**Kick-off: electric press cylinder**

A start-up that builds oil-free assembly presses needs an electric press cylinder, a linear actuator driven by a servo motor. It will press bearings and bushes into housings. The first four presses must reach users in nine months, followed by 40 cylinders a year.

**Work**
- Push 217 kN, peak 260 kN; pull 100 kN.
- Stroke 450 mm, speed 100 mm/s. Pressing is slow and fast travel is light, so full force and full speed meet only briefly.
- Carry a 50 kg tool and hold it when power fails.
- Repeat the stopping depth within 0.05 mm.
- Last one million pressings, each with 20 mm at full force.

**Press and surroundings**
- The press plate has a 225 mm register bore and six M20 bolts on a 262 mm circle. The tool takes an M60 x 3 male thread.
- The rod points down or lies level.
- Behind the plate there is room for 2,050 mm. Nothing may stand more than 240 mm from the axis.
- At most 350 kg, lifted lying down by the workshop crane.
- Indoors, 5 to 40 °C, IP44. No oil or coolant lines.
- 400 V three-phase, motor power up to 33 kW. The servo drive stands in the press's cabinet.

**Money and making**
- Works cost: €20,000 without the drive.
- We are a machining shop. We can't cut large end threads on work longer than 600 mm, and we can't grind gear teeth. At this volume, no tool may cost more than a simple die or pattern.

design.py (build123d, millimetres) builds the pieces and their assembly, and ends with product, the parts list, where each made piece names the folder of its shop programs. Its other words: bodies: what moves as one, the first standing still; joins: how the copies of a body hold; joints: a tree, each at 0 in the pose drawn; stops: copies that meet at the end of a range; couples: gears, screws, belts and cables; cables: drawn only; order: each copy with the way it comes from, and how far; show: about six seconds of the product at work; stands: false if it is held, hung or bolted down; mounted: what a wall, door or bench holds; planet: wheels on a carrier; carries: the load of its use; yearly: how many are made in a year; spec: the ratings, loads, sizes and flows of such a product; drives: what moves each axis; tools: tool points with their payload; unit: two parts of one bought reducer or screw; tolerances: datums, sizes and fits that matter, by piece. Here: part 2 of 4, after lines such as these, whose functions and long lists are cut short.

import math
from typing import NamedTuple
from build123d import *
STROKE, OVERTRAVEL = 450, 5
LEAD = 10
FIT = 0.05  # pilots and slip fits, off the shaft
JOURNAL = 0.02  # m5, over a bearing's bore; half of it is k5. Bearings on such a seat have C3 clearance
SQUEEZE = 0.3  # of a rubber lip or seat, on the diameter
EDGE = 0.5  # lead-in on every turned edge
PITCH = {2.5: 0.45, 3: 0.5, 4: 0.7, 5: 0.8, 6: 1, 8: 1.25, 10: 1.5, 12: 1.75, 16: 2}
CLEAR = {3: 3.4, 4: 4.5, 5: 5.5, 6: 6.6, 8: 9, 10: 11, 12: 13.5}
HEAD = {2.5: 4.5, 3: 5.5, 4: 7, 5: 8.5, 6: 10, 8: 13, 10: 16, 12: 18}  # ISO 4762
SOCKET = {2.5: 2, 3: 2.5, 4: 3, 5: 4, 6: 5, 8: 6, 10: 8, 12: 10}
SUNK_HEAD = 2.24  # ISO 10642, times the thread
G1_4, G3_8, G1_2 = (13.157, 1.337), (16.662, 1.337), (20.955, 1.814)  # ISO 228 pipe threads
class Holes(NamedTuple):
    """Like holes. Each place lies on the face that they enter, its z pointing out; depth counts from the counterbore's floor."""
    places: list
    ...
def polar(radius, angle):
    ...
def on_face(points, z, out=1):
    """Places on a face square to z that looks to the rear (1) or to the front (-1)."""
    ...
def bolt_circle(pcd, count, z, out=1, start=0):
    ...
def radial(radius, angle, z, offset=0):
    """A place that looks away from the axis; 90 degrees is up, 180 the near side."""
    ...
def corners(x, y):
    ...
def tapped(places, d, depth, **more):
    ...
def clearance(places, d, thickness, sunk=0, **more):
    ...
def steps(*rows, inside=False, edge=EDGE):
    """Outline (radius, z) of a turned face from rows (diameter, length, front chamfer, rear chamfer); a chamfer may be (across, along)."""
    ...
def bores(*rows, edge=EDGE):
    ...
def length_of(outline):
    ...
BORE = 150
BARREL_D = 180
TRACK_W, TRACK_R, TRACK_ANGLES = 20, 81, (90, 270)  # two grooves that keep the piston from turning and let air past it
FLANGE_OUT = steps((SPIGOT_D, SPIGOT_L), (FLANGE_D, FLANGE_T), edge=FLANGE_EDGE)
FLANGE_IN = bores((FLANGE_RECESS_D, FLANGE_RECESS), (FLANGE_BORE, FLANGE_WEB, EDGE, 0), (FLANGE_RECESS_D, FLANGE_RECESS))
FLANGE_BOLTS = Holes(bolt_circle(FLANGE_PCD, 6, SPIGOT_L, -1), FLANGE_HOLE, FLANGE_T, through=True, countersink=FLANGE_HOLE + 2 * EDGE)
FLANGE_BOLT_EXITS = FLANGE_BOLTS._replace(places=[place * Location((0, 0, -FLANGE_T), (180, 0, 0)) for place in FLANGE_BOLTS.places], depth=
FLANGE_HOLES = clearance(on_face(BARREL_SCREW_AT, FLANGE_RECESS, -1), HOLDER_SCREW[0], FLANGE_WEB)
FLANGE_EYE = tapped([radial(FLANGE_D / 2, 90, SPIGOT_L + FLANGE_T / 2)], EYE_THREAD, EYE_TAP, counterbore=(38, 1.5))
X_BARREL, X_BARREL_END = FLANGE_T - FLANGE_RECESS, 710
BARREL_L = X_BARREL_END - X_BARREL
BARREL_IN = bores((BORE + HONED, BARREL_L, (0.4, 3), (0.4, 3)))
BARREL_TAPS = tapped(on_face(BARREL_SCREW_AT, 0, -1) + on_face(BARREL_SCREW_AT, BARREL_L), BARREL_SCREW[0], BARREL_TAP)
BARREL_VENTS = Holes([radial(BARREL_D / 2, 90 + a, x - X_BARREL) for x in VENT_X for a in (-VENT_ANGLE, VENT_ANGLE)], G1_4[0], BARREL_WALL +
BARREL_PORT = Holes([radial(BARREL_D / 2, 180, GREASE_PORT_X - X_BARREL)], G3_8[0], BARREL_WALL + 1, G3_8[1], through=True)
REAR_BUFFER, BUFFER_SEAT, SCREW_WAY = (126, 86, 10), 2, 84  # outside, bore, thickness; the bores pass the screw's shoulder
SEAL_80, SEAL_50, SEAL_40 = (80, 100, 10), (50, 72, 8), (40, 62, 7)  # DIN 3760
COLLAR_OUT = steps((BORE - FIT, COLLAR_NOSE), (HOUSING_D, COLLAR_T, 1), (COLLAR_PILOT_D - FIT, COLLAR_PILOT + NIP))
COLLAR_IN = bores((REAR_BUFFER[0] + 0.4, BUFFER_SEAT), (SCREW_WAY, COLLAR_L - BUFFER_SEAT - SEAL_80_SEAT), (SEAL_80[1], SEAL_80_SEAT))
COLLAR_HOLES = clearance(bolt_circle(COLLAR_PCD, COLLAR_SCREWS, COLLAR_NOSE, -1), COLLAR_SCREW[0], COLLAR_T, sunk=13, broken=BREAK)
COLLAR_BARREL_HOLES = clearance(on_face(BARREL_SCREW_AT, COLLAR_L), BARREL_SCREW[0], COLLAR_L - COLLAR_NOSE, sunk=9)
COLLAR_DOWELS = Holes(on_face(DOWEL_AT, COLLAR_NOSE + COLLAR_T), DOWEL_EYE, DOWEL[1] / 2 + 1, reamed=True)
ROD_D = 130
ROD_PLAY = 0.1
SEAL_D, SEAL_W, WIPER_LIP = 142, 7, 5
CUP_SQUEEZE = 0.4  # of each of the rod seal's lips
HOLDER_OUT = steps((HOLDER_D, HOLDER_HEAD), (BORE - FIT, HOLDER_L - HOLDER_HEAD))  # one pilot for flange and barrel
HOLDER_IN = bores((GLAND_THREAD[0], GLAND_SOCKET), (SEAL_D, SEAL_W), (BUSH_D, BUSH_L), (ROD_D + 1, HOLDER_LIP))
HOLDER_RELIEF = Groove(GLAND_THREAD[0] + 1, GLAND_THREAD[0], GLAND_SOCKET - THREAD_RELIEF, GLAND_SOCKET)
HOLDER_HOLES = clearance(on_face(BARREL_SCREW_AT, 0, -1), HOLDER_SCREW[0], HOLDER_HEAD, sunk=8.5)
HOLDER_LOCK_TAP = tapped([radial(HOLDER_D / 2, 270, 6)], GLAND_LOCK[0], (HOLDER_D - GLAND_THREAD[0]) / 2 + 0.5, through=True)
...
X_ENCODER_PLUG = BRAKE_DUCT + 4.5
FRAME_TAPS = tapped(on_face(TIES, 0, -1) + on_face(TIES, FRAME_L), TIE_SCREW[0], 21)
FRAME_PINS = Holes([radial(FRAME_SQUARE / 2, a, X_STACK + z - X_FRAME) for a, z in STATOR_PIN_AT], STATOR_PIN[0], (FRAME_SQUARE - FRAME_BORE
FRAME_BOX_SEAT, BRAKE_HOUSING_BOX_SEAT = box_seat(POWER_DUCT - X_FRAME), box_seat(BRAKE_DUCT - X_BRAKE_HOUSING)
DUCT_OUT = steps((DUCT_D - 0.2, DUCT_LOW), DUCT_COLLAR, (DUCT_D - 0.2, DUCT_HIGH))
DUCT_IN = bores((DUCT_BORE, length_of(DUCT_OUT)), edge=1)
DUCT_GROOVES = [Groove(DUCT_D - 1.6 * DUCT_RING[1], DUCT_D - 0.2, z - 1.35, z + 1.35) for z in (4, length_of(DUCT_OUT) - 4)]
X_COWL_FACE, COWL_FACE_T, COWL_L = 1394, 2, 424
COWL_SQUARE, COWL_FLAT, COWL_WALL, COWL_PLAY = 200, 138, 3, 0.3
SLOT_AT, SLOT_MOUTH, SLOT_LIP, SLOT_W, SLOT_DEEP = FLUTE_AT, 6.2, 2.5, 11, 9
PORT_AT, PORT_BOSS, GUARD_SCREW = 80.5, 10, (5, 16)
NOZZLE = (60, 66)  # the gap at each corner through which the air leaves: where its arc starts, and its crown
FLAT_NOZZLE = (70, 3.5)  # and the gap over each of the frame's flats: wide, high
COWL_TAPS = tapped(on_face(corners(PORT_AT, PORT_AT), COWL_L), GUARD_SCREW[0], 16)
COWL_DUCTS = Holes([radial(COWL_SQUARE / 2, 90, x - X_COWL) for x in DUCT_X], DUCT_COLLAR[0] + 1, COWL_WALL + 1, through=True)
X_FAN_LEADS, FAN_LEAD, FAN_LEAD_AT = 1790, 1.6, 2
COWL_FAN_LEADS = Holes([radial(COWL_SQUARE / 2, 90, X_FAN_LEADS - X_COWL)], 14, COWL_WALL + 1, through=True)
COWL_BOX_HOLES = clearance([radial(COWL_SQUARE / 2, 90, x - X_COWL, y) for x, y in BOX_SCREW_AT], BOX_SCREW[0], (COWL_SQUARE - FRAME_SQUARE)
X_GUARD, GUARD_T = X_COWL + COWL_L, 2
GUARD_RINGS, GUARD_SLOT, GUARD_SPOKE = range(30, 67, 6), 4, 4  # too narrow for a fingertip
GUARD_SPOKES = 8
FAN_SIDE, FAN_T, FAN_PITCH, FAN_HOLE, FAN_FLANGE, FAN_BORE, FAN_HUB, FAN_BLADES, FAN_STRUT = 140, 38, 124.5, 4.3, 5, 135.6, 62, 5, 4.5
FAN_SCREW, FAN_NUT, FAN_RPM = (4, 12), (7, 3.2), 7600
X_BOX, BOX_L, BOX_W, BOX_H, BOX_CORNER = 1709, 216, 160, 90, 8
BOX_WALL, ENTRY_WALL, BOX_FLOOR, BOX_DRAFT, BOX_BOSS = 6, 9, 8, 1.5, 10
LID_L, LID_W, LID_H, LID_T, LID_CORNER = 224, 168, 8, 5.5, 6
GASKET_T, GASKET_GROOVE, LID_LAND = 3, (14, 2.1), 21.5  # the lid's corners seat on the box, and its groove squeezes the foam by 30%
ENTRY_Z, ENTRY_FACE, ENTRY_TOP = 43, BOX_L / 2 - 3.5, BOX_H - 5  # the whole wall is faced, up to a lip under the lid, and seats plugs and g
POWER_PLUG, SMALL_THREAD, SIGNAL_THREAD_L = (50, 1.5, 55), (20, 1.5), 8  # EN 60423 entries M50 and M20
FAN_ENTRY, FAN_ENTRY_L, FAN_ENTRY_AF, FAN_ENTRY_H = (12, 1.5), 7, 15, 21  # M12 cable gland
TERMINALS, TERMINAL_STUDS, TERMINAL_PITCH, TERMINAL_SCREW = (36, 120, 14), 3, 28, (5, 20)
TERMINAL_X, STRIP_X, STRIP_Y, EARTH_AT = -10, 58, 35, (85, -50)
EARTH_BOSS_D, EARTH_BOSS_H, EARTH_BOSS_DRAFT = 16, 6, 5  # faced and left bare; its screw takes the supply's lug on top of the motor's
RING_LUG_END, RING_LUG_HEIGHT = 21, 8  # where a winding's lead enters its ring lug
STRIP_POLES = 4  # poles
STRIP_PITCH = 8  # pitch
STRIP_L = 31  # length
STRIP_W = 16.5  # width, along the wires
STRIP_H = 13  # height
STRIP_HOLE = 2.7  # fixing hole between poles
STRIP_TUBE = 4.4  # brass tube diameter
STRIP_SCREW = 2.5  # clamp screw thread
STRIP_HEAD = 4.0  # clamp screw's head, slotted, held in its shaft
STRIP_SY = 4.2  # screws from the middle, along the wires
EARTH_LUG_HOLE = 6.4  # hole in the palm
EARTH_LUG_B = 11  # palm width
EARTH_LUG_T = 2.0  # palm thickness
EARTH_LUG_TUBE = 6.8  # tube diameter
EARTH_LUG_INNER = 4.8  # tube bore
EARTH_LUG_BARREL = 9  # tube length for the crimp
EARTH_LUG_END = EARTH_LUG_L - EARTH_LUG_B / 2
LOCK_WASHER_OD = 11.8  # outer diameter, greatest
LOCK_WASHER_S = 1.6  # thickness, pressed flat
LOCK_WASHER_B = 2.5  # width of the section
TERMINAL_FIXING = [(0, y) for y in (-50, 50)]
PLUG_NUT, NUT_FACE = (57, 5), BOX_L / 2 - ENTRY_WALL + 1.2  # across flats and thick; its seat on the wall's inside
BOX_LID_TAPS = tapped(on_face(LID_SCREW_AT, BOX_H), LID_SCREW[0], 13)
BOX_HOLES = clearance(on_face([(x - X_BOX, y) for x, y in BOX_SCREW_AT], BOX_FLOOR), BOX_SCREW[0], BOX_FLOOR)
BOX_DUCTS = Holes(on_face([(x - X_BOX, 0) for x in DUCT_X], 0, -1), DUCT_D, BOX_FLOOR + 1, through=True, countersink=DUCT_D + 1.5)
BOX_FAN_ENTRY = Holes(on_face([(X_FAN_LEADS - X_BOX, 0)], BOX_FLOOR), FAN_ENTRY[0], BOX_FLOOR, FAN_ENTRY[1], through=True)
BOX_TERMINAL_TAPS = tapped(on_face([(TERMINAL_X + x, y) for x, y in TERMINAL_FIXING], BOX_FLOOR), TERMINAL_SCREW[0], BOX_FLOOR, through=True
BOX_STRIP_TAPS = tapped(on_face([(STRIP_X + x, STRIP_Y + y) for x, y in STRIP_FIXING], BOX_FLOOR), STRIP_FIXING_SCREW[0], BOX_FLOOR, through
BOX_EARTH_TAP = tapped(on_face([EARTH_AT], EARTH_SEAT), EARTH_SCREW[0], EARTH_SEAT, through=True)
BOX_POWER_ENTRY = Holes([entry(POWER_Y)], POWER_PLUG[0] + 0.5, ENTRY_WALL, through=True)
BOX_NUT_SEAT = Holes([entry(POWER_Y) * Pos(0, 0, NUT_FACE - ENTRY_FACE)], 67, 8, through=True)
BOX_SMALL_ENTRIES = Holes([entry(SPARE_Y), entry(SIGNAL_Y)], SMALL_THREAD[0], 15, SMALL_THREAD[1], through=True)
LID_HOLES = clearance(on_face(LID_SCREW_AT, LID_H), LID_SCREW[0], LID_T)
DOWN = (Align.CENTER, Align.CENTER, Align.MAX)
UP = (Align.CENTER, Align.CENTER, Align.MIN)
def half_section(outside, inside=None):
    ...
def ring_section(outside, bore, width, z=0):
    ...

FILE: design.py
def cut_grooves(*grooves):
    for groove in grooves:
        over = math.copysign(0.01, groove.mouth - groove.floor)
        revolve(ring_section(groove.mouth + over, groove.floor, groove.end - groove.start, groove.start), Axis.Z, mode=Mode.SUBTRACT)


def drill(*patterns):
    """Cuts each pattern: counterbore or countersink, the hole, and below a blind one the drill's point."""
    for holes in patterns:
        wide, sunk = holes.counterbore
        outline = [(0, 0)] + [(wide / 2 + holes.broken, 0)] * bool(holes.broken) + [(wide / 2, -holes.broken), (wide / 2, -sunk)] * bool(sunk)
        if holes.countersink:
            outline += [(holes.countersink / 2, 0), (holes.d / 2, (holes.d - holes.countersink) / 2)]
        elif holes.depth:
            outline += [(holes.d / 2, -sunk)]
        floor = -sunk - holes.drilled
        if holes.depth:
            outline += [(holes.d / 2, -sunk - holes.depth)]
        if holes.depth and not holes.through:
            outline += [(holes.core / 2, -sunk - holes.depth), (holes.core / 2, floor)] * bool(holes.pitch)
            floor -= 0.3 * holes.core
        tool = Solid.revolve(Face(Wire.make_polygon([(r, 0, z) for r, z in outline + [(0, floor)]])), 360, Axis.Z)
        with Locations(*holes.places):
            add(tool, mode=Mode.SUBTRACT)


def cut_square(side, length):
    Box(side, side, length, align=UP, mode=Mode.INTERSECT)


def cut_keyway(width, reach, length):
    Box(reach, width, length, align=(Align.MIN, Align.CENTER, Align.MIN), mode=Mode.SUBTRACT)


def key_outline(key):
    with BuildSketch() as outline:
        SlotOverall(key[2], key[0])
    return outline.sketch


def key_place(key, shaft, z):
    return radial(shaft / 2 - key[3], 0, z)


def cut_keyseat(key, shaft, z):
    extrude(key_place(key, shaft, z) * key_outline(key), key[1], mode=Mode.SUBTRACT)


def drive_keyseats(shaft_end):
    width, _, length, _ = DRIVE_KEY
    with BuildSketch() as outline:
        with Locations(((length - width) / 2, 0)):
            SlotOverall(length + width, width)
    return [shaft_end * seat * outline.sketch for seat in DRIVE_SEATS]


def tooth_flank(teeth, low, high, thinner):
    """(radius, angle from the tooth's middle) along a 20 degree involute, radial below the base circle."""
    pitch = MODULE * teeth / 2
    base = pitch * math.cos(math.radians(20))
    involute = lambda r: math.sqrt(max((r / base) ** 2 - 1, 0)) - math.acos(min(base / r, 1))
    half = (math.pi * MODULE / 2 - thinner) / (2 * pitch) + involute(pitch)
    start = max(low, base)
    return [(r, math.degrees(half - involute(r))) for r in [low] * (low < base) + [start + (high - start) * k / 4 for k in range(5)]]


def toothed_outline(teeth, low, high, thinner, rounded=0):
    flank = tooth_flank(teeth, low, high, thinner)
    (_, foot), (_, tip), step = flank[0], flank[-1], 360 / teeth
    tooth = [Edge.make_three_point_arc(*(polar(high, s * tip) for s in (-1, 0, 1)))]
    for side in (-1, 1):
        points = [Vector(polar(r, side * a)) for r, a in flank]
        tooth += [Edge.make_spline(points[-5:])] + [Edge.make_line(*points[:2])] * (len(points) > 5)
    if rounded:
        face = Face(Wire([*tooth, Edge.make_line(polar(low, -foot), polar(low, foot))]))
        tooth = face.fillet_2d(rounded, face.vertices().sort_by(Axis.X)[-2:]).edges().sort_by(Axis.X)[1:]
    land = Edge.make_three_point_arc(*(polar(low, a) for a in (foot, step / 2, step - foot)))
    return Face(Wire([edge.rotate(Axis.Z, k * step) for k in range(teeth) for edge in (*tooth, land)]))


def gear_gaps(teeth):
    """What the hob takes out of the blank."""
    tip = MODULE * (teeth / 2 + 1)
    return Face(Wire.make_circle(tip + 1)) - toothed_outline(teeth, MODULE * (teeth / 2 - 1.25), tip + 0.1, BACKLASH)


def ring_gear_gaps():
    """What the broach takes out of the ring; the roots are round, for hardening."""
    return toothed_outline(RING_TEETH, MODULE * (RING_TEETH / 2 - 1) - 0.3, RING_ROOT, -BACKLASH, ROOT_RADIUS)


# ================================================================ cylinder
def make_front_flange():
    with BuildPart() as flange:
        revolve(half_section(FLANGE_OUT, FLANGE_IN), Axis.Z)
        drill(FLANGE_BOLTS, FLANGE_BOLT_EXITS, FLANGE_HOLES, FLANGE_EYE)
    return flange.part


def make_barrel():
    with BuildPart() as barrel:
        revolve(half_section(steps((BARREL_D, BARREL_L), edge=0), BARREL_IN), Axis.Z)
        Box(TRACK_W, 2 * TRACK_R, BARREL_L, align=UP, mode=Mode.SUBTRACT)
        drill(BARREL_TAPS, BARREL_VENTS, BARREL_PORT)
    return barrel.part


def make_collar():
    with BuildPart() as collar:
        revolve(half_section(COLLAR_OUT, COLLAR_IN), Axis.Z)
        drill(COLLAR_HOLES, COLLAR_BARREL_HOLES, COLLAR_DOWELS)
    return collar.part


def make_gland_holder():
    with BuildPart() as holder:
        revolve(half_section(HOLDER_OUT, HOLDER_IN), Axis.Z)
        cut_grooves(HOLDER_RELIEF)
        drill(HOLDER_HOLES, HOLDER_LOCK_TAP)
    return holder.part


def make_gland():
    with BuildPart() as gland:
        revolve(half_section(GLAND_OUT, GLAND_IN), Axis.Z)
        cut_grooves(GLAND_RELIEF)
        drill(GLAND_PINS)
    return gland.part


def make_rod_bush():
    with BuildPart() as bush:
        revolve(half_section(BUSH_OUT, BUSH_IN), Axis.Z)
        cut_grooves(*BUSH_GROOVES)
    return bush.part


def make_front_buffer():
    with BuildPart() as buffer:
        revolve(ring_section(*FRONT_BUFFER), Axis.Z)
    return buffer.part


def make_rear_buffer():
    with BuildPart() as buffer:
        revolve(ring_section(*REAR_BUFFER), Axis.Z)
    return buffer.part


def make_rod():
    with BuildPart() as rod:
        revolve(half_section(ROD_OUT, bores((ROD_BORE, ROD_L), edge=0)), Axis.Z)
        drill(ROD_TAPS)
    return rod.part


def make_rod_cap():
    with BuildPart() as cap:
        revolve(half_section(CAP_OUT), Axis.Z)
        cut_grooves(CAP_RELIEF)
        drill(CAP_HOLES)
    return cap.part


def make_piston_head():
    with BuildPart() as head:
        revolve(half_section(HEAD_OUT, HEAD_IN), Axis.Z)
        cut_grooves(HEAD_RELIEF)
        drill(HEAD_HOLES, HEAD_PINS)
    return head.part


def block_outline(width, length):
    with BuildSketch() as outline:
        RectangleRounded(length, width, BLOCK_CORNER)
    return outline.sketch


def make_piston():
    with BuildPart() as piston:
        revolve(half_section(PISTON_OUT, PISTON_IN), Axis.Z)
        cut_grooves(*PISTON_RELIEFS, *PISTON_GROOVES)
        cut_keyway(NUT_KEY[0], NUT_KEYWAY, PISTON_L)
        for place in BLOCK_PLACES:
            extrude(place * block_outline(TRACK_W, BLOCK_L + 0.1), BLOCK_H, mode=Mode.SUBTRACT)
        drill(PISTON_TAPS, PISTON_GREASE)
    return piston.part


def make_slide_block():
    with BuildPart() as block:
        extrude(block_outline(BLOCK_W, BLOCK_L), BLOCK_H)
        drill(BLOCK_HOLES)
    return block.part


def make_clamp_ring():
    with BuildPart() as ring:
        revolve(half_section(RING_OUT, RING_IN), Axis.Z)
        drill(RING_PINS)
    return ring.part


def make_tip_guide():
    with BuildPart() as guide:
        revolve(half_section(GUIDE_OUT, GUIDE_IN), Axis.Z)
        cut_grooves(GUIDE_CLIP_GROOVE)
        drill(GUIDE_VENTS)
    return guide.part


def make_bearing_housing():
    with BuildPart() as housing:
        revolve(half_section(HOUSING_OUT, HOUSING_IN), Axis.Z)
        cut_grooves(HOUSING_GROOVE)
        drill(HOUSING_STRETCH, HOUSING_COLLAR_TAPS, HOUSING_DOWELS, HOUSING_PLATE_TAPS, HOUSING_MOUNTS, HOUSING_EYE, HOUSING_PORT, HOUSING_DUCT)
    return housing.part


def make_outer_spacer():
    with BuildPart() as spacer:
        revolve(half_section(OUTER_SPACER_OUT, OUTER_SPACER_IN), Axis.Z)
        cut_grooves(OUTER_SPACER_GROOVE)
        drill(OUTER_SPACER_DUCTS)
    return spacer.part


def make_inner_spacer():
    with BuildPart() as spacer:
        revolve(half_section(INNER_SPACER_OUT, INNER_SPACER_IN), Axis.Z)
    return spacer.part


def make_seal_sleeve():
    with BuildPart() as sleeve:
        revolve(half_section(SLEEVE_OUT, SLEEVE_IN), Axis.Z)
    return sleeve.part


def jaw_gap():
    """Room for two of the spider's teeth, with the other hub's jaw between them."""
    flank_centre = Vector(TOOTH_AT, TOOTH_T / 2 - FLANK_R).rotate(Axis.Z, JAW_AT)
    with BuildSketch() as gap:
        with Locations((flank_centre.X, 0)):
            SlotCenterToCenter(2 * flank_centre.Y, 2 * FLANK_R, rotation=90)
    return gap.sketch


def make_coupling_hub():
    with BuildPart() as hub:
        revolve(half_section(HUB_OUT, HUB_IN), Axis.Z)
        for angle in JAW_GAP_ANGLES:
            extrude(Location((0, 0, HUB_L), angle) * jaw_gap(), JAW_L, mode=Mode.SUBTRACT)
        Box(2 * DRIVE_KEYWAY, DRIVE_KEY[0], HUB_L, align=UP, mode=Mode.SUBTRACT)
    return hub.part


def make_end_washer():
    with BuildPart() as washer:
        revolve(half_section(END_WASHER_OUT), Axis.Z)
        drill(END_WASHER_HOLE)
    return washer.part


def make_rear_plate():
    with BuildPart() as plate:
        revolve(half_section(PLATE_OUT, PLATE_IN), Axis.Z)
        drill(PLATE_HOLES, PLATE_GEAR_HOLES, PLATE_DOWELS)
    return plate.part


# ================================================================ gearbox
def make_gearbox_nose():
    with BuildPart() as nose:
        revolve(half_section(NOSE_OUT, NOSE_IN), Axis.Z)
        cut_square(GEAR_SQUARE, length_of(NOSE_OUT))
        drill(NOSE_TAPS, NOSE_DOWELS)
    return nose.part


def make_ring_gear():
    with BuildPart() as ring:
        revolve(half_section(ANNULUS_OUT, ANNULUS_IN), Axis.Z)
        cut_square(GEAR_SQUARE, ANNULUS_L)
        drill(ANNULUS_HOLES, ANNULUS_DOWELS)
        extrude(ring_gear_gaps(), ANNULUS_L, dir=(0, 0, 1), mode=Mode.SUBTRACT)
    return ring.part


def gear_room():
    with BuildSketch() as room:
        Circle(SUN_ROOM / 2)
        with PolarLocations(PLANET_CIRCLE / 2, PLANETS):
            Circle(PLANET_ROOM / 2)
    return room.sketch


def make_planet_carrier():
    with BuildPart() as carrier:
        revolve(half_section(CARRIER_OUT), Axis.Z)
        extrude(Pos(0, 0, CARRIER_L - POST_L) * gear_room(), POST_L, mode=Mode.SUBTRACT)
        for seat in drive_keyseats(Rot(180, 0, 0)):
            extrude(seat, DRIVE_KEY[1], mode=Mode.SUBTRACT)
        drill(CARRIER_PINS, CARRIER_TAPS, CARRIER_END_TAP)
    return carrier.part


def make_carrier_cheek():
    with BuildPart() as cheek:
        revolve(half_section(CHEEK_OUT, CHEEK_IN), Axis.Z)
        drill(CHEEK_PINS, CHEEK_HOLES)
    return cheek.part


def make_planet_gear():
    with BuildPart() as planet:
        revolve(half_section(PLANET_OUT, PLANET_IN), Axis.Z)
        extrude(gear_gaps(PLANET_TEETH), PLANET_W, dir=(0, 0, 1), mode=Mode.SUBTRACT)
    return planet.part


def clamp_notch():
    with BuildSketch() as notch:
        with Locations((0, CLAMP_L / 2)):
            SlotCenterToCenter(CLAMP_L, HEAD[CLAMP_SCREW[0]] + 1, rotation=90)
    return CLAMP_HOLE.places[0] * notch.sketch


def make_sun_gear():
    with BuildPart() as sun:
        revolve(half_section(SUN_OUT), Axis.Z)
        cut_grooves(SUN_NECK, SUN_CLIP_GROOVE, SUN_WAIST)
        extrude(gear_gaps(SUN_TEETH), SUN_W, dir=(0, 0, 1), mode=Mode.SUBTRACT)
        extrude(clamp_notch(), CLAMP_D / 2, mode=Mode.SUBTRACT)
        drill(SUN_BORE, CLAMP_HOLE, CLAMP_TAP)
        with BuildSketch(Plane.XZ):
            with Locations((0, SUN_L)):
                SlotOverall(2 * SLIT_L, CLAMP_SLIT, rotation=90)
        extrude(amount=-CLAMP_D, mode=Mode.SUBTRACT)
    return sun.part


def make_gearbox_cover():
    with BuildPart() as cover:
        revolve(half_section(COVER_OUT, COVER_IN), Axis.Z)
        cut_square(ADAPTER_SQUARE, length_of(COVER_OUT))
        drill(COVER_HOLES, COVER_TAPS)
    return cover.part


def make_motor_adapter():
    with BuildPart() as adapter:
        revolve(half_section(ADAPTER_OUT, ADAPTER_IN), Axis.Z)
        cut_square(ADAPTER_SQUARE, length_of(ADAPTER_OUT))
        drill(ADAPTER_HOLES, ADAPTER_TAPS, ADAPTER_ACCESS)
    return adapter.part


# ================================================================ motor
def tie_notches(sides=4, start=0):
    with BuildSketch() as notches:
        with PolarLocations(0, sides, start):
            with Locations(*[(TIE_AT[1] + TIE_NOTCH, s * TIE_AT[0]) for s in (-1, 1)]):
                SlotCenterToCenter(2 * TIE_NOTCH, TIE_NOTCH)
    return notches.sketch


def make_motor_flange():
    with BuildPart() as flange:
        revolve(half_section(SHIELD_OUT, SHIELD_IN), Axis.Z)
        cut_square(SHIELD_SQUARE, SHIELD_L)
        extrude(Pos(0, 0, MOTOR_PILOT) * tie_notches(), TIE_NOTCH, mode=Mode.SUBTRACT)
        drill(SHIELD_HOLES, SHIELD_TIES)
    return flange.part

def frame_envelope():
    with BuildSketch() as envelope:
        Rectangle(FRAME_SQUARE, FRAME_FLAT)
        Rectangle(FRAME_FLAT, FRAME_SQUARE)
        Circle(FRAME_CORE / 2)
        fillet([v for v in envelope.vertices() if math.hypot(v.X, v.Y) < FRAME_CORE / 2 + 1], 10)
        fillet([v for v in envelope.vertices() if max(abs(v.X), abs(v.Y)) > FRAME_SQUARE / 2 - 1], 1.5)
    return envelope.sketch


def frame_profile(bore=FRAME_BORE):
    envelope = frame_envelope()
    with BuildSketch() as profile:
        add(envelope)
        with PolarLocations(0, 2, 45, 180):
            for off, reach in FINS:
                with Locations((0, -off), (0, off)):
                    SlotOverall(2 * reach, FIN_T)
        fillet([v for v in profile.vertices() if min(abs(v.X), abs(v.Y)) < FRAME_FLAT / 2 + 1 and max(abs(v.X), abs(v.Y)) < FRAME_SQUARE / 2 - 3], FIN_ROOT)
        with PolarLocations(0, 4):
            with Locations(*[(FRAME_SQUARE / 2, s * FLUTE_AT) for s in (-1, 1)]):
                RectangleRounded(2 * FLUTE_DEEP, FLUTE_W, 1, mode=Mode.SUBTRACT)
            with Locations(*[(TIE_AT[1], s * TIE_AT[0]) for s in (-1, 1)]):  # open screw ports
                Circle((TIE_SCREW[0] - PITCH[TIE_SCREW[0]]) / 2, mode=Mode.SUBTRACT)
                Rectangle(FRAME_SQUARE / 4, TIE_SLIT, align=(Align.MIN, Align.CENTER), mode=Mode.SUBTRACT)
        Circle(bore / 2, mode=Mode.SUBTRACT)
    return profile.sketch


def make_motor_frame():
    with BuildPart() as frame:
        extrude(frame_profile(), FRAME_L)
        revolve(half_section(FRAME_IN), Axis.Z, mode=Mode.SUBTRACT)
        drill(FRAME_TAPS._replace(through=True), FRAME_PINS, *FRAME_BOX_SEAT)
    return frame.part


def make_brake_housing():
    with BuildPart() as housing:
        extrude(frame_profile(), BRAKE_HOUSING_L)
        revolve(half_section(BRAKE_HOUSING_IN), Axis.Z, mode=Mode.SUBTRACT)
        drill(BRAKE_HOUSING_HOLES, *BRAKE_HOUSING_BOX_SEAT)
    return housing.part


def rear_notches():
    return Pos(0, 0, REAR_SPIGOT + REAR_FLANGE - REAR_NOTCH) * tie_notches(2, 90)


def make_rear_shield():
    with BuildPart() as shield:
        revolve(half_section(REAR_SHIELD_OUT, REAR_SHIELD_IN), Axis.Z)
        extrude(frame_envelope(), REAR_SHIELD_T, mode=Mode.INTERSECT)
        extrude(rear_notches(), REAR_NOTCH, mode=Mode.SUBTRACT)
        drill(REAR_SHIELD_HOLES, REAR_SHIELD_TIES, REAR_SHIELD_BRAKE_TAPS)
    return shield.part


def make_end_cover():
    with BuildPart() as cover:
        revolve(half_section(END_COVER_OUT), Axis.Z)
        extrude(frame_envelope(), length_of(END_COVER_OUT), mode=Mode.INTERSECT)
        drill(END_COVER_CUP, END_COVER_HOLES, END_COVER_EARTH_TAP)
    return cover.part


def cowl_outline(inset=0):
    with BuildSketch() as outline:
        Rectangle(COWL_SQUARE - 2 * inset, COWL_SQUARE - 2 * inset)
        chamfer(outline.vertices(), (COWL_SQUARE - COWL_FLAT) / 2 - inset * (2 - math.sqrt(2)))
        fillet(outline.vertices(), 2)
    return outline.sketch


def tee_slots():
    with BuildSketch() as slots:
        with PolarLocations(0, 4):
            with Locations(*[(COWL_SQUARE / 2, s * SLOT_AT) for s in (-1, 1)]):
                Rectangle(2 * SLOT_DEEP, SLOT_MOUTH)
                with Locations((-(SLOT_LIP + SLOT_DEEP) / 2, 0)):
                    RectangleRounded(SLOT_DEEP - SLOT_LIP, SLOT_W, 0.5)
    return slots.sketch


def cowl_profile():
    outside, room, slots = cowl_outline(), cowl_outline(COWL_WALL), tee_slots()
    boss = (COWL_SQUARE - FRAME_SQUARE) / 2 - COWL_PLAY
    with BuildSketch() as profile:
        add(outside)
        add(room, mode=Mode.SUBTRACT)
        with PolarLocations(0, 4):
            with Locations(*[((COWL_SQUARE - boss) / 2 - 0.5, s * SLOT_AT) for s in (-1, 1)]):  # the slots' backs ride on the frame
                RectangleRounded(boss - 1, SLOT_W + 2 * COWL_WALL, 1)
        with Locations(*corners(PORT_AT, PORT_AT)):
            Circle(PORT_BOSS / 2)
            Circle(COWL_TAPS.core / 2, mode=Mode.SUBTRACT)
        add(slots, mode=Mode.SUBTRACT)
    return profile.sketch


def make_cowl():
    with BuildPart() as cowl:
        extrude(cowl_profile(), COWL_L)
        drill(COWL_TAPS._replace(through=True), COWL_DUCTS, COWL_FAN_LEADS, COWL_BOX_HOLES)
    return cowl.part


def make_cowl_face():
    outside, slots = cowl_outline(), tee_slots()
    side, (start, crown) = FRAME_SQUARE / 2 + 0.5, NOZZLE
    with BuildPart() as face:
        with BuildSketch():
            add(outside)
            add(slots, mode=Mode.SUBTRACT)
        extrude(amount=COWL_FACE_T)
        with BuildSketch():
            with BuildLine():
                for k in range(4):
                    a, b, c, d = (Vector(p).rotate(Axis.Z, 90 * k) for p in ((side, -start), (side, start), (crown, crown), (start, side)))
                    Line(a, b)
                    ThreePointArc(b, c, d)
            make_face()
            with PolarLocations(FRAME_SQUARE / 2, 4):
                RectangleRounded(2 * FLAT_NOZZLE[1], FLAT_NOZZLE[0], 1)
        extrude(amount=COWL_FACE_T, mode=Mode.SUBTRACT)
    return face.part


def make_fan_guard():
    outside = cowl_outline()
    with BuildPart() as guard:
        with BuildSketch():
            add(outside)
            for radius in GUARD_RINGS:
                lost = math.degrees(math.asin((GUARD_SPOKE + GUARD_SLOT) / 2 / radius))
                for k in range(GUARD_SPOKES):
                    SlotArc(Edge.make_circle(radius, start_angle=360 * k / GUARD_SPOKES + lost, end_angle=360 * (k + 1) / GUARD_SPOKES - lost), GUARD_SLOT, mode=Mode.SUBTRACT)
            with Locations(*corners(PORT_AT, PORT_AT)):
                Circle(CLEAR[GUARD_SCREW[0]] / 2, mode=Mode.SUBTRACT)
            with Locations(*corners(FAN_PITCH / 2, FAN_PITCH / 2)):
                Circle(CLEAR[FAN_SCREW[0]] / 2, mode=Mode.SUBTRACT)
        extrude(amount=GUARD_T)
    return guard.part


def box_outline(z, inset=0):
    less = inset + (BOX_H - z) * math.tan(math.radians(BOX_DRAFT))
    with BuildSketch(Plane.XY.offset(z)) as outline:
        RectangleRounded(BOX_L - 2 * less, BOX_W - 2 * less, BOX_CORNER - less + inset)
    return outline.sketch


def box_room(z):
    less = (BOX_H - z) * math.tan(math.radians(BOX_DRAFT))
    with BuildSketch(Plane.XY.offset(z)) as room:
        with Locations(((ENTRY_WALL - BOX_WALL) / 2, 0)):
            Rectangle(BOX_L - ENTRY_WALL - BOX_WALL - 2 * less, BOX_W - 2 * BOX_WALL - 2 * less)
        chamfer(room.vertices(), BOX_BOSS + 3)  # leaves a post in each corner for the lid's screws
        fillet(room.vertices(), 5)
    return room.sketch


def box_body(stock=0):
    with BuildPart() as body:
        loft([box_outline(-stock), box_outline(BOX_H + stock)], ruled=True)
    return body.part


def box_hollow(top=BOX_H, stock=0):
    radius, slope = EARTH_BOSS_D / 2, math.tan(math.radians(EARTH_BOSS_DRAFT))
    with BuildPart() as hollow:
        loft([box_room(BOX_FLOOR), box_room(top)], ruled=True)
        with Locations((*EARTH_AT, BOX_FLOOR)):
            Cone(radius + slope * EARTH_BOSS_H, radius - slope * stock, EARTH_BOSS_H + stock, align=UP, mode=Mode.SUBTRACT)
        fillet(hollow.edges().group_by(Axis.Z)[0], 3)
    return hollow.part


def make_terminal_box():
    body, hollow = box_body(), box_hollow()
    with BuildPart() as box:
        add(body)
        add(hollow, mode=Mode.SUBTRACT)
        with Locations((-ENTRY_FACE, 0, 0)):
            Box(ENTRY_WALL, BOX_W, ENTRY_TOP, align=(Align.MAX, Align.CENTER, Align.MIN), mode=Mode.SUBTRACT)
        drill(BOX_LID_TAPS, BOX_HOLES, BOX_DUCTS, BOX_FAN_ENTRY, BOX_TERMINAL_TAPS, BOX_STRIP_TAPS, BOX_EARTH_TAP, BOX_POWER_ENTRY, BOX_NUT_SEAT, BOX_SMALL_ENTRIES)
    return box.part


def lid_outline():
    with BuildSketch() as outline:
        RectangleRounded(LID_L, LID_W, LID_CORNER)
    return outline.sketch


def lid_recess():
    with BuildSketch() as recess:
        RectangleRounded(BOX_L + 2, BOX_W + 2, BOX_CORNER)
    return recess.sketch


def gasket_outline(inset=0):
    """Passes inside the lid's screws."""
    with BuildSketch() as outline:
        Rectangle(BOX_L + 2 - 2 * inset, BOX_W + 2 - 2 * inset)
        chamfer(outline.vertices(), LID_LAND - inset * (2 - math.sqrt(2)))
        fillet(outline.vertices(), GASKET_GROOVE[0] + 1 - inset)
    return outline.sketch


def make_box_lid():
    with BuildPart() as lid:
        extrude(lid_outline(), LID_H)
        chamfer(lid.edges().group_by(Axis.Z)[-1], EDGE)
        extrude(lid_recess(), LID_H - LID_T, mode=Mode.SUBTRACT)
        extrude(gasket_outline() - gasket_outline(GASKET_GROOVE[0]), LID_H - LID_T + GASKET_GROOVE[1], mode=Mode.SUBTRACT)
        drill(LID_HOLES)
    return lid.part


def make_lid_gasket():
    outside, room = gasket_outline(0.3), box_room(BOX_H)
    with BuildPart() as gasket:
        extrude(outside, GASKET_T)
        extrude(Pos(0, 0, -BOX_H) * room, GASKET_T, mode=Mode.SUBTRACT)
    return gasket.part


def make_cable_duct():
    with BuildPart() as duct:
        revolve(half_section(DUCT_OUT, DUCT_IN), Axis.Z)
        cut_grooves(*DUCT_GROOVES)
    return duct.part


# ================================================================ bought: fasteners
def hexagon(across_flats, z=0):
    with BuildSketch(Plane.XY.offset(z)) as outline:
        RegularPolygon(across_flats / 2, 6, major_radius=False)
    return outline.sketch


def shank(d, length):
    tip = min(0.12 * d, 0.6)
    return [(d / 2 - tip, -length), (d / 2, tip - length)]


def screw_section(outline):
    return half_section(outline, [(0, outline[0][1]), (0, outline[-1][1])])


def make_cap_screw(d, length):
    rim = HEAD[d] / 2
    with BuildPart() as screw:
        revolve(screw_section([*shank(d, length), (d / 2, 0), (rim, 0), (rim, 0.9 * d), (rim - 0.09 * d, d)]), Axis.Z)
        extrude(hexagon(SOCKET[d], d), -0.55 * d, mode=Mode.SUBTRACT)
    return screw.part


def make_countersunk_screw(d, length):
    rim = SUNK_HEAD * d / 2
    with BuildPart() as screw:
        revolve(screw_section([*shank(d, length), (d / 2, d / 2 - rim), (rim, 0)]), Axis.Z)
        extrude(hexagon(round(0.62 * d)), -0.4 * d, mode=Mode.SUBTRACT)
    return screw.part


def make_set_screw(d, length):
    with BuildPart() as screw:
        revolve(screw_section([*shank(d, length), (d / 2, 0)]), Axis.Z)
        extrude(hexagon(d / 2), -0.4 * d, mode=Mode.SUBTRACT)
    return screw.part


def make_fan_nut():
    with BuildPart() as nut:
        extrude(hexagon(FAN_NUT[0]), FAN_NUT[1])
        Hole(FAN_SCREW[0] / 2)
    return nut.part


def make_washer(bore, outside, thickness):
    with BuildPart() as washer:
        revolve(ring_section(outside, bore, thickness), Axis.Z)
    return washer.part


def make_pin(d, length):
    with BuildPart() as pin:
        revolve(half_section(steps((d, length), edge=0.6)), Axis.Z)
    return pin.part


def make_key(key):
    with BuildPart() as part:
        extrude(key_outline(key), key[1])
        chamfer(part.edges().filter_by(Plane.XY), 0.3)
    return part.part


def make_drive_key():
    width, height, length, _ = DRIVE_KEY
    with BuildPart() as key:
        with BuildSketch():
            SlotOverall(2 * length, width)
            split(bisect_by=Plane.YZ)
        extrude(amount=height)
        chamfer(key.edges().filter_by(Plane.XY), 0.3)
    return key.part


def make_locknut(d, pitch, outside, length):
    with BuildPart() as nut:
        revolve(half_section(steps((outside, length), edge=1.5), bores((d, length))), Axis.Z)
        with PolarLocations(outside / 2, 4):
            Box(5, 6, length, align=UP, mode=Mode.SUBTRACT)
    return nut.part


def make_circlip_ring(clip):
    inner = clip.groove / 2  # it sits on the groove's floor
    across = clip.gap / 2 + clip.wide / 2  # from the middle to a plier hole
    with BuildPart() as ring:
        with BuildSketch() as flat:
            with Locations((0, 0.2 * clip.back)):
                Circle(inner + 0.8 * clip.back)  # off centre: the ring thins towards its lugs
            with Locations((-across, -0.6 * inner), (across, -0.6 * inner)):
                Rectangle(clip.wide, inner + clip.lug, align=(Align.CENTER, Align.MAX))
            Circle(inner + clip.lug, mode=Mode.INTERSECT)
            Circle(inner, mode=Mode.SUBTRACT)
            Rectangle(clip.gap, inner + 2 * clip.lug, align=(Align.CENTER, Align.MAX), mode=Mode.SUBTRACT)
            fillet(flat.vertices(), 0.15 * clip.back)
            down = math.sqrt((inner + clip.lug - clip.hole) ** 2 - across**2)
            with Locations((-across, -down), (across, -down)):
                Circle(clip.hole / 2, mode=Mode.SUBTRACT)  # for the pliers
        extrude(amount=clip.t)
    return ring.part


def make_bore_clip_ring():
    outer = BORE_CLIP_GROOVE / 2  # it presses on the groove's floor
    reach, across = outer - BORE_CLIP_LUG + BORE_CLIP_HOLE, BORE_CLIP_GAP / 2 + BORE_CLIP_HOLE  # a plier hole from the middle of the ring, and of the gap
    turn = math.asin(across / reach)
    with BuildPart() as ring:
        with BuildSketch() as flat:
            Circle(outer + BORE_CLIP_B)
            with Locations((0, -0.2 * BORE_CLIP_B)):
                Circle(outer - 0.8 * BORE_CLIP_B, mode=Mode.SUBTRACT)  # off centre: the ring thins towards its lugs
            with Locations(Location((0, 0, 0), (0, 0, math.degrees(turn)))):
                with Locations((-BORE_CLIP_GAP / 4, -outer)):
                    Rectangle(2 * BORE_CLIP_HOLE + BORE_CLIP_GAP / 2, 2 * BORE_CLIP_LUG)
            mirror(about=Plane.YZ)
            Circle(outer, mode=Mode.INTERSECT)
            Rectangle(BORE_CLIP_GAP, 2 * outer, align=(Align.CENTER, Align.MAX), mode=Mode.SUBTRACT)
            fillet(flat.vertices(), 0.2 * BORE_CLIP_B)
            with Locations(*[(side * across, -reach * math.cos(turn)) for side in (-1, 1)]):
                Circle(BORE_CLIP_HOLE / 2, mode=Mode.SUBTRACT)  # for the pliers
        extrude(amount=BORE_CLIP_T)
    return ring.part


def wave_edge(radius):
    turns = [math.radians(10 * k) for k in range(36)]
    wave = (WAVE_HIGH - WAVE_T) / 2
    return Edge.make_spline([(radius * math.cos(a), radius * math.sin(a), wave + wave * math.cos(3 * a)) for a in turns], periodic=True)


def make_wave_washer():
    with BuildPart() as washer:
        sheet = Face.make_surface_from_curves(wave_edge(WAVE_ID / 2), wave_edge(WAVE_OD / 2))  # the waved underside
        extrude(sheet, amount=WAVE_T, dir=(0, 0, 1))
    return washer.part


def make_hexagon_plug(thread, length, across_flats, height):
    corner = across_flats / math.sqrt(3)
    with BuildPart() as plug:
        extrude(hexagon(across_flats), height)
        revolve(half_section(steps((2 * corner + 0.2, height, 0, (0.1 + corner - across_flats / 2, 0.8)))), Axis.Z, mode=Mode.INTERSECT)
        revolve(screw_section([*shank(thread[0], length), (thread[0] / 2, 0)]), Axis.Z)
    return plug.part


def make_grease_plug():
    with BuildPart() as plug:
        revolve(screw_section([*shank(G3_8[0], 12), (G3_8[0] / 2, 0), (11, 0), (11, 3.5), (10.5, 4)]), Axis.Z)
        extrude(hexagon(8, 4), -7.5, mode=Mode.SUBTRACT)
    return plug.part


def make_blanking_plug(d, head, length):
    with BuildPart() as plug:
        revolve(screw_section([*shank(d, length), (d / 2, 0), (head / 2, 0), (head / 2, 3), (head / 2 - 2, 4.5)]), Axis.Z)
        with Locations((0, 0, 4.5)):
            Box(2.5, 0.7 * head, 2, align=DOWN, mode=Mode.SUBTRACT)
        Cylinder(d / 2 - 3, length, align=DOWN, mode=Mode.SUBTRACT)
    return plug.part


def make_cable_gland():
    """With its sealing ring, and the dome nut tightened on an insert for two wires."""
    d, rim = FAN_ENTRY[0], 0.48 * FAN_ENTRY_AF
    with BuildPart() as gland:
        revolve(screw_section([*shank(d, FAN_ENTRY_L), (d / 2, 0), (rim, 0), (rim, FAN_ENTRY_H - 5), (rim - 2.5, FAN_ENTRY_H)]), Axis.Z)
        extrude(hexagon(FAN_ENTRY_AF, 1), 4)
        extrude(hexagon(FAN_ENTRY_AF, 6), 7.5)
        with GridLocations(0, 2 * FAN_LEAD_AT, 1, 2):
            Hole(FAN_LEAD / 2 + 0.05)
    return gland.part


def make_plug_nut():
    with BuildPart() as nut:
        extrude(hexagon(PLUG_NUT[0]), PLUG_NUT[1])
        Hole(POWER_PLUG[0] / 2)
    return nut.part


# ================================================================ bought: bearings and seals
def shoulder_gap(bearing):
    """Between the rings' shoulders. Those of a thrust bearing rise almost to the balls' middle, to carry its steep contact."""
    return (0.2 if bearing.angular else 0.6) * bearing.ball


def bearing_ring(bearing, bore, outside, open_side):
    with BuildPart() as ring:
        with BuildSketch(Plane.XZ) as section:
            with Locations(((bore + outside) / 4, bearing.width / 2)):
                Rectangle((outside - bore) / 2, bearing.width)
            chamfer(section.vertices(), 1)
            with Locations((bearing.circle / 2, bearing.width / 2)):
                Circle(bearing.ball / 2 + 0.08, mode=Mode.SUBTRACT)
                if bearing.angular:  # one shoulder is left off
                    Rectangle(0.9 * bearing.ball, bearing.width / 2, align=(Align.CENTER, open_side), mode=Mode.SUBTRACT)
        revolve(axis=Axis.Z)
    return ring.part


def make_outer_ring(bearing):
    return bearing_ring(bearing, bearing.circle + shoulder_gap(bearing), bearing.outer, Align.MAX)


def make_inner_ring(bearing):
    return bearing_ring(bearing, bearing.bore, bearing.circle - shoulder_gap(bearing), Align.MIN)


def make_balls(bearing):
    circle, cage = bearing.circle, shoulder_gap(bearing) / 2
    with BuildPart() as balls:
        revolve(ring_section(circle + cage, circle - cage, 0.4 * bearing.ball, bearing.width / 2 - 0.2 * bearing.ball), Axis.Z)
        with Locations((0, 0, bearing.width / 2)):
            with PolarLocations(circle / 2, bearing.balls):
                Sphere(bearing.ball / 2)
    return balls.part


def make_needle_cup():
    bore, outside, length = NEEDLES
    with BuildPart() as cup:
        revolve(half_section(steps((outside, length)), bores((bore + 0.8, 1), (outside - 2, length - 2), (bore + 0.8, 1), edge=0)), Axis.Z)
    return cup.part


def make_needles():
    bore, outside, length = NEEDLES
    with BuildPart() as needles:
        revolve(ring_section(bore + 3, bore + 1.2, length - 2.2, 1.1), Axis.Z)
        with Locations((0, 0, length / 2)):
            with PolarLocations(bore / 2 + 1, 22):
                Cylinder(0.99, length - 3.4)
    return needles.part


def make_shaft_seal(shaft, outside, width):
    """Its open side is at +z."""
    r, h = (shaft - SQUEEZE) / 2, (outside - shaft) / 2 + SQUEEZE
    case = [(0.93, 0), (1, 0.1), (1, 0.9), (0.93, 1), (0.76, 1), (0.72, 0.95), (0.72, 0.28)]
    lip = [(0.3, 0.28), (0.25, 0.42), (0.3, 0.56), (0.38, 0.62), (0.36, 0.88), (0.23, 0.95), (0, 0.72), (0.2, 0.28), (0.22, 0)]
    with BuildPart() as seal:
        revolve(half_section([(r + a * h, b * width) for a, b in case], [(r + a * width, b * width) for a, b in lip][::-1]), Axis.Z)
    return seal.part


def make_rod_seal():
    r, w = (ROD_D - ROD_PLAY) / 2 - CUP_SQUEEZE, (SEAL_D - ROD_D + ROD_PLAY) / 2 + 2 * CUP_SQUEEZE
    cup = [(0.09, 0), (0.91, 0), (0.93, 0.4), (1, 0.82), (0.88, 1), (0.7, 1), (0.5, 0.55), (0.3, 1), (0.12, 1), (0, 0.82), (0.07, 0.4)]
    with BuildPart() as seal:
        with BuildSketch(Plane.XZ):
            Polygon(*[(r + a * w, b * SEAL_W) for a, b in cup], align=None)
        revolve(axis=Axis.Z)
    return seal.part


def make_wiper():
    r, seat = (ROD_D - ROD_PLAY - SQUEEZE) / 2, (SEAL_D + SQUEEZE) / 2
    with BuildPart() as wiper:
        revolve(half_section([(r + 1.5, -WIPER_LIP), (seat, -1), (seat, SEAL_W - 0.6), (seat - 0.6, SEAL_W)], [(r, -WIPER_LIP), (r, 1 - WIPER_LIP), (r + 1, 0), (r + 1, SEAL_W)]), Axis.Z)
    return wiper.part


def make_o_ring(bore, cord):
    with BuildPart() as ring:
        Torus((bore + cord) / 2, cord / 2)
    return ring.part


def make_guide_band():
    with BuildPart() as band:
        revolve(ring_section(BORE, BORE - 2 * BAND_T, BAND_W), Axis.Z)
        cut_keyway(3, BORE, BAND_W)
    return band.part


# ================================================================ bought: roller screw and spider
def make_roller_screw():
    marks = [(TIP_STOP[0], X_TIP_BEARING), (BEARING_6208.bore, X_TIP_BEARING + BEARING_6208.width), (50, X_NUT - STROKE - OVERTRAVEL - LEAD), (SCREW_D, X_BARREL_END), (56, X_BARREL_END + 3),
             (SEAL_80[0], X_THRUST), (THRUST_BEARING.bore, X_HUB), (DRIVE_D - 0.02, X_HUB + DRIVE_L)]
    starts = [X_SCREW] + [x for _, x in marks]
    outline = steps(*[(d, x - start) for (d, x), start in zip(marks, starts)])
    with BuildPart() as screw:
        revolve(half_section(outline), Axis.Z)
        for seat in drive_keyseats(Pos(0, 0, length_of(outline))):
            extrude(seat, DRIVE_KEY[1], mode=Mode.SUBTRACT)
        drill(tapped(on_face([(0, 0)], length_of(outline)), END_SCREW[0], END_TAP))
    return screw.part


def make_roller_nut():
    end = [(SCREW_D + 1, NUT_WIPER), (TIMING_D, CAGE_T + 1 + TIMING_W)]
    with BuildPart() as nut:
        revolve(half_section(steps((NUT_D, NUT_L), edge=1), bores(*end, (SCREW_D + 2 * ROLLER_D, NUT_L - 2 * sum(w for _, w in end)), *end[::-1], edge=0)), Axis.Z)
        cut_keyseat(NUT_KEY, NUT_D, NUT_L / 2)
        drill(Holes([radial(NUT_D / 2, 180, PISTON_L / 2 - HEAD_SCREWED)], 5, 11, through=True))
    return nut.part


def make_roller():
    end = [(ROLLER_PIN - 0.1, CAGE_T), (ROLLER_D - 2, TIMING_W)]
    with BuildPart() as roller:
        revolve(half_section(steps(*end, (ROLLER_D - 0.1, NUT_L - 2 * (NUT_WIPER + 1 + CAGE_T + TIMING_W)), *end[::-1])), Axis.Z)
    return roller.part


def make_roller_carrier():
    """It rides on the rollers' pins, clear of nut and screw."""
    with BuildPart() as carrier:
        revolve(ring_section(TIMING_D - 3, SCREW_D + 3, CAGE_T), Axis.Z)
        with PolarLocations(ROLLER_CIRCLE / 2, ROLLERS):
            Hole(ROLLER_PIN / 2)
    return carrier.part


def make_timing_ring():
    return make_washer(ROLLER_CIRCLE + ROLLER_D - 1.8, TIMING_D, TIMING_W)


def make_spider():
    nub = (HUB_GAP - SPIDER_W) / 2
    with BuildSketch() as tooth:
        with Locations((TOOTH_AT, TOOTH_T / 2 - FLANK_R)):
            Circle(FLANK_R)
        with Locations((TOOTH_AT, FLANK_R - TOOTH_T / 2)):
            Circle(FLANK_R, mode=Mode.INTERSECT)
    with BuildPart() as spider:
        with BuildSketch(Plane.XY.offset(nub)):
            with PolarLocations(0, 2 * JAWS):
                add(tooth.sketch)
            Circle(HUB_D / 2 - 0.5, mode=Mode.INTERSECT)
            Circle(JAW_BORE / 2 - 0.5)
            Circle(SPIDER_BORE / 2, mode=Mode.SUBTRACT)
        extrude(amount=SPIDER_W)
        with PolarLocations(TOOTH_AT, JAWS):
            Cylinder(NUB_D / 2, HUB_GAP, align=UP)
    return spider.part


# ================================================================ bought: motor parts
def stator_slots(inset):
    with BuildSketch() as slots:
        with PolarLocations(STATOR_BORE / 2 + 11.5, SLOTS):
            Trapezoid(17 - 2 * inset, 18 - 2 * inset, 77, rotation=90)
    return slots.sketch


def make_stator_stack():
    with BuildPart() as stack:
        revolve(half_section(STACK_OUT, bores((STATOR_BORE, STACK_L), edge=0)), Axis.Z)
        with BuildSketch(*[radial(FRAME_BORE / 2 - STATOR_PIN_IN - 0.5, a, STACK_L) for a in STATOR_PIN_ANGLES]):
            SlotOverall(2 * STATOR_PIN[0], STATOR_PIN[0] + FIT)
        extrude(amount=2 * STATOR_PIN_IN, mode=Mode.SUBTRACT)
        with BuildSketch(radial(FRAME_BORE / 2 - STATOR_PIN_IN - 0.5, LOCK_PIN_ANGLE, LOCK_PIN_AT)):
            Circle(LOCK_PIN_HOLE / 2)
        extrude(amount=2 * STATOR_PIN_IN, mode=Mode.SUBTRACT)
        extrude(stator_slots(0), STACK_L, mode=Mode.SUBTRACT)
        with PolarLocations(STATOR_BORE / 2, SLOTS):
            Box(8, 3, STACK_L, align=UP, mode=Mode.SUBTRACT)
    return stack.part


def make_stator_winding():
    with BuildPart() as winding:
        with BuildSketch(Plane.XZ):
            with Locations(*[((FRAME_BORE + STATOR_BORE) / 4 - 1, z) for z in (-END_WINDING / 2, STACK_L + END_WINDING / 2)]):
                RectangleRounded((FRAME_BORE - STATOR_BORE) / 2 - 6, END_WINDING, 6)
        revolve(axis=Axis.Z)
        extrude(Pos(0, 0, -END_WINDING / 4) * stator_slots(0.1), STACK_L + END_WINDING / 2)
    return winding.part


def make_rotor():
    marks = [(MOTOR_SHAFT[0], X_SHIELD - 1), (JOURNAL_6208, X_FRONT_BEARING + BEARING_6208.width), (48, X_STACK), (ROTOR_D - 2 * MAGNET_T, X_STACK + STACK_L),
             (38, X_REAR_SHIELD), (BEARING_6206.bore + JOURNAL / 2, X_BRAKE + BRAKE_FLANGE), (BRAKE_BORE, X_ENCODER + ENCODER_GAP), (ENCODER_STUB[0], X_SHAFT_END)]
    starts = [X_SHAFT] + [x for _, x in marks]
    with BuildPart() as rotor:
        revolve(half_section(steps(*[(d, x - start) for (d, x), start in zip(marks, starts)])), Axis.Z)
        cut_keyseat(BRAKE_KEY, BRAKE_BORE, X_BRAKE + BRAKE_FLANGE + BRAKE_HUB_L / 2 - X_SHAFT)
        cut_grooves(ROTOR_CLIP_GROOVE)
        drill(ROTOR_END_TAP)
    return rotor.part


def make_rotor_magnet():
    with BuildPart() as magnet:
        revolve(ring_section(ROTOR_D, ROTOR_D - 2 * MAGNET_T, STACK_L - 2, 1), Axis.Z, 0.85 * 360 / POLES)
    return magnet.part


def brake_posts(d, z):
    with BuildSketch(Plane.XY.offset(z)) as posts:
        with PolarLocations(BRAKE_PCD / 2, 3, BRAKE_TURN):
            Circle(d / 2)
    return posts.sketch


def make_brake_body():
    coil = BRAKE_FLANGE + BRAKE_DISC + BRAKE_PLATE + BRAKE_GAP
    with BuildPart() as body:
        revolve(ring_section(BRAKE_D, BRAKE_HUB + 1, BRAKE_FLANGE), Axis.Z)
        revolve(ring_section(BRAKE_D, BRAKE_HUB + 1, BRAKE_L - coil, coil), Axis.Z)
        extrude(brake_posts(BRAKE_SLEEVE, 0), coil + 1)
        extrude(brake_posts(6.4, 0), BRAKE_L, mode=Mode.SUBTRACT)
        drill(BRAKE_ENCODER_TAPS)
    return body.part


def make_brake_armature():
    with BuildPart() as plate:
        revolve(ring_section(BRAKE_D - 1, BRAKE_HUB + 1, BRAKE_PLATE, BRAKE_FLANGE + BRAKE_DISC), Axis.Z)
        extrude(brake_posts(BRAKE_SLEEVE + 0.4, 0), BRAKE_L, mode=Mode.SUBTRACT)
    return plate.part


def make_brake_disc():
    with BuildPart() as disc:
        revolve(ring_section(BRAKE_PCD - BRAKE_SLEEVE - 2, BRAKE_BORE, BRAKE_DISC, BRAKE_FLANGE), Axis.Z)
        revolve(ring_section(BRAKE_HUB, BRAKE_BORE, BRAKE_HUB_L, BRAKE_FLANGE), Axis.Z)
        cut_keyway(BRAKE_KEY[0], BRAKE_BORE / 2 + 3.3, BRAKE_L)
    return disc.part

def make_encoder_case():
    """With the two springy straps that keep it from turning, and its keyed plug on top."""
    (wide, thick), room = ENCODER_STRAP, ENCODER_GAP + ENCODER_HUB[1] + 0.1 - ENCODER_FOOT
    inside = bores((ENCODER_HUB[0] + 0.1, room), (HEAD[ENCODER_SCREW[0]] + 1.5, ENCODER_L - ENCODER_FOOT - room), edge=0)
    with BuildPart() as case:
        revolve(Pos(0, 0, ENCODER_FOOT) * half_section(steps((ENCODER_D, ENCODER_L - ENCODER_FOOT), edge=1), inside), Axis.Z)
        with PolarLocations(ENCODER_D / 2 - 3, 2):
            Box(thick, wide, ENCODER_FOOT + 1, align=(Align.MIN, Align.CENTER, Align.MIN))
            Box(wide, wide, thick, align=(Align.MIN, Align.CENTER, Align.MIN))
        with Locations((0, ENCODER_D / 2, X_ENCODER_PLUG - X_ENCODER)):
            Box(ENCODER_PLUG[0], 2 * ENCODER_PLUG[1], ENCODER_PLUG[2])
        drill(clearance(bolt_circle(STRAP_PCD, 2, thick), STRAP_SCREW[0], thick))
    return case.part


def make_encoder_shaft():
    deep = ENCODER_STUB[1] + 0.5
    with BuildPart() as shaft:
        revolve(half_section(steps(ENCODER_HUB), bores((ENCODER_STUB[0], deep), (CLEAR[ENCODER_SCREW[0]], ENCODER_HUB[1] - deep))), Axis.Z)
    return shaft.part


def make_fan_frame():
    with BuildPart() as frame:
        with BuildSketch(Plane.XY, Plane.XY.offset(FAN_T - FAN_FLANGE)):
            RectangleRounded(FAN_SIDE, FAN_SIDE, 6)
            with GridLocations(FAN_PITCH, FAN_PITCH, 2, 2):
                Circle(FAN_HOLE / 2, mode=Mode.SUBTRACT)
        extrude(amount=FAN_FLANGE)
        Cylinder(FAN_SIDE / 2 - 0.2, FAN_T, align=UP)
        Cylinder(FAN_BORE / 2, FAN_T, align=UP, mode=Mode.SUBTRACT)
        with BuildSketch():
            Circle(FAN_HUB / 2)
            with PolarLocations(0, 2, angular_range=180):
                Rectangle(FAN_BORE + 1, FAN_STRUT)
        extrude(amount=FAN_STRUT)
    return frame.part


def make_fan_rotor():
    low, high, tip = FAN_STRUT + 0.4, FAN_T - 0.5, FAN_BORE / 2 - 1.5
    with BuildPart() as blade:
        for radius, lean in ((FAN_HUB / 2 - 6, 48), (tip + 2, 28)):
            cosine, sine = polar(1, lean)
            half = 0.45 * (high - low) / sine
            with BuildSketch(Plane((radius, 0, (low + high) / 2), (0, cosine, sine), (1, 0, 0))):
                with BuildLine():
                    ThreePointArc((-half, 0), (0, half * 0.14 + 1.3), (half, 0))
                    ThreePointArc((half, 0), (0, half * 0.14), (-half, 0))
                make_face()
        loft()
        Cylinder(tip, FAN_T, align=UP, mode=Mode.INTERSECT)
    with BuildPart() as rotor:
        with Locations((0, 0, low)):
            Cylinder(FAN_HUB / 2, high - low, align=UP)
        with PolarLocations(0, FAN_BLADES):
            add(blade.part)
    return rotor.part


def make_terminal_board():
    with BuildPart() as board:
        Box(*TERMINALS, align=UP)
        fillet(board.edges().filter_by(Axis.Z), 5)
        with GridLocations(0, TERMINAL_PITCH, 1, TERMINAL_STUDS - 1):
            Box(TERMINALS[0], 3, TERMINALS[2] + 16, align=UP)
        drill(clearance(on_face(TERMINAL_FIXING, TERMINALS[2]), TERMINAL_SCREW[0], TERMINALS[2]))
        add(Pos(0, 0, TERMINALS[2]) * make_terminal_studs(), mode=Mode.SUBTRACT)
    return board.part


def make_terminal_studs():
    """M8 studs with their heads moulded into the board, each with two nuts and the winding's ring lug between them."""
    with BuildPart() as stud:
        extrude(hexagon(13, -7), 4)
        with Locations((0, 0, -3)):
            Cylinder(4, 25, align=UP)
        extrude(hexagon(13), 6)
        extrude(hexagon(13, 8), 6)
        with BuildSketch(Plane.XY.offset(6)):
            Circle(8)
            Rectangle(12, 8, align=(Align.MAX, Align.CENTER))
        extrude(amount=2)
        with Locations(Location((-RING_LUG_END, 0, RING_LUG_HEIGHT), (0, 90, 0))):
            Cylinder(4, 10, align=UP)
    with BuildPart() as studs:
        with GridLocations(0, TERMINAL_PITCH, 1, TERMINAL_STUDS):
            add(stud.part)
    return studs.part


def make_earth_lug():
    with BuildPart() as lug:
        with BuildSketch():
            Circle(EARTH_LUG_B / 2)
            with Locations((EARTH_LUG_B / 4, 0)):
                Rectangle(EARTH_LUG_B / 2 + 1.2, EARTH_LUG_B)
            Circle(EARTH_LUG_HOLE / 2, mode=Mode.SUBTRACT)
        extrude(amount=EARTH_LUG_T)
        with BuildSketch(Plane.YZ.offset(EARTH_LUG_B / 2 + 0.5)):  # the flat palm opens into the tube
            with Locations((0, EARTH_LUG_T / 2)):
                RectangleRounded(EARTH_LUG_B, EARTH_LUG_T, 0.2 * EARTH_LUG_T)
        with BuildSketch(Plane.YZ.offset(EARTH_LUG_END - EARTH_LUG_BARREL)):
            with Locations((0, EARTH_LUG_TUBE / 2)):
                RectangleRounded(EARTH_LUG_TUBE, EARTH_LUG_TUBE, EARTH_LUG_TUBE / 2 - 0.02)  # as good as round
        loft()
        with BuildSketch(Plane.YZ.offset(EARTH_LUG_END - EARTH_LUG_BARREL)):
            with Locations((0, EARTH_LUG_TUBE / 2)):
                Circle(EARTH_LUG_TUBE / 2)
        extrude(amount=EARTH_LUG_BARREL)
        with BuildSketch(Plane.YZ.offset(EARTH_LUG_END)):
            with Locations((0, EARTH_LUG_TUBE / 2)):
                Circle(EARTH_LUG_INNER / 2)
        extrude(amount=-EARTH_LUG_BARREL, mode=Mode.SUBTRACT)
    return lug.part


def make_lock_washer():
    with BuildPart() as washer:
        Cylinder(LOCK_WASHER_OD / 2, LOCK_WASHER_S, align=UP)
        Cylinder(LOCK_WASHER_OD / 2 - LOCK_WASHER_B, 3 * LOCK_WASHER_S, mode=Mode.SUBTRACT)
        with Locations(Location((LOCK_WASHER_OD / 2, 0, LOCK_WASHER_S / 2), (30, 0, 0))):  # the slanting split
            Box(LOCK_WASHER_OD / 2, 0.12 * LOCK_WASHER_B + 0.1, 4 * LOCK_WASHER_S, mode=Mode.SUBTRACT)
    return washer.part


def make_strip_housing():
    mid = 1.2 + STRIP_TUBE / 2
    with BuildPart() as housing:
        with BuildSketch():
            Rectangle(STRIP_L - 2, STRIP_HOLE + 2.4)  # the web that joins the poles
        extrude(amount=2.5)
        with GridLocations(STRIP_PITCH, 1, STRIP_POLES, 1):
            Box(STRIP_PITCH - 1, STRIP_W, mid + STRIP_TUBE / 2 + 0.8, align=(Align.CENTER, Align.CENTER, Align.MIN))
            with Locations((0, -STRIP_SY), (0, STRIP_SY)):
                Cylinder(STRIP_HEAD / 2 + 1.05, STRIP_H, align=(Align.CENTER, Align.CENTER, Align.MIN))
        with GridLocations(STRIP_PITCH, 1, STRIP_POLES - 1, 1):
            Cylinder(STRIP_HOLE / 2, 3 * STRIP_H, mode=Mode.SUBTRACT)  # for the fixing screws, whose heads sit between the towers
        with GridLocations(STRIP_PITCH, 1, STRIP_POLES, 1):
            with Locations(Location((0, 0, mid), (90, 0, 0))):
                Cylinder(STRIP_TUBE / 2 + 0.03, STRIP_W + 1, mode=Mode.SUBTRACT)
            with Locations((0, -STRIP_SY, mid), (0, STRIP_SY, mid)):
                Cylinder(STRIP_SCREW / 2 + 0.5, STRIP_H, align=(Align.CENTER, Align.CENTER, Align.MIN), mode=Mode.SUBTRACT)
            with Locations((0, -STRIP_SY, mid + STRIP_TUBE / 2), (0, STRIP_SY, mid + STRIP_TUBE / 2)):
                Cylinder(STRIP_HEAD / 2 + 0.25, STRIP_H, align=(Align.CENTER, Align.CENTER, Align.MIN), mode=Mode.SUBTRACT)  # room for the head to come down
    return housing.part
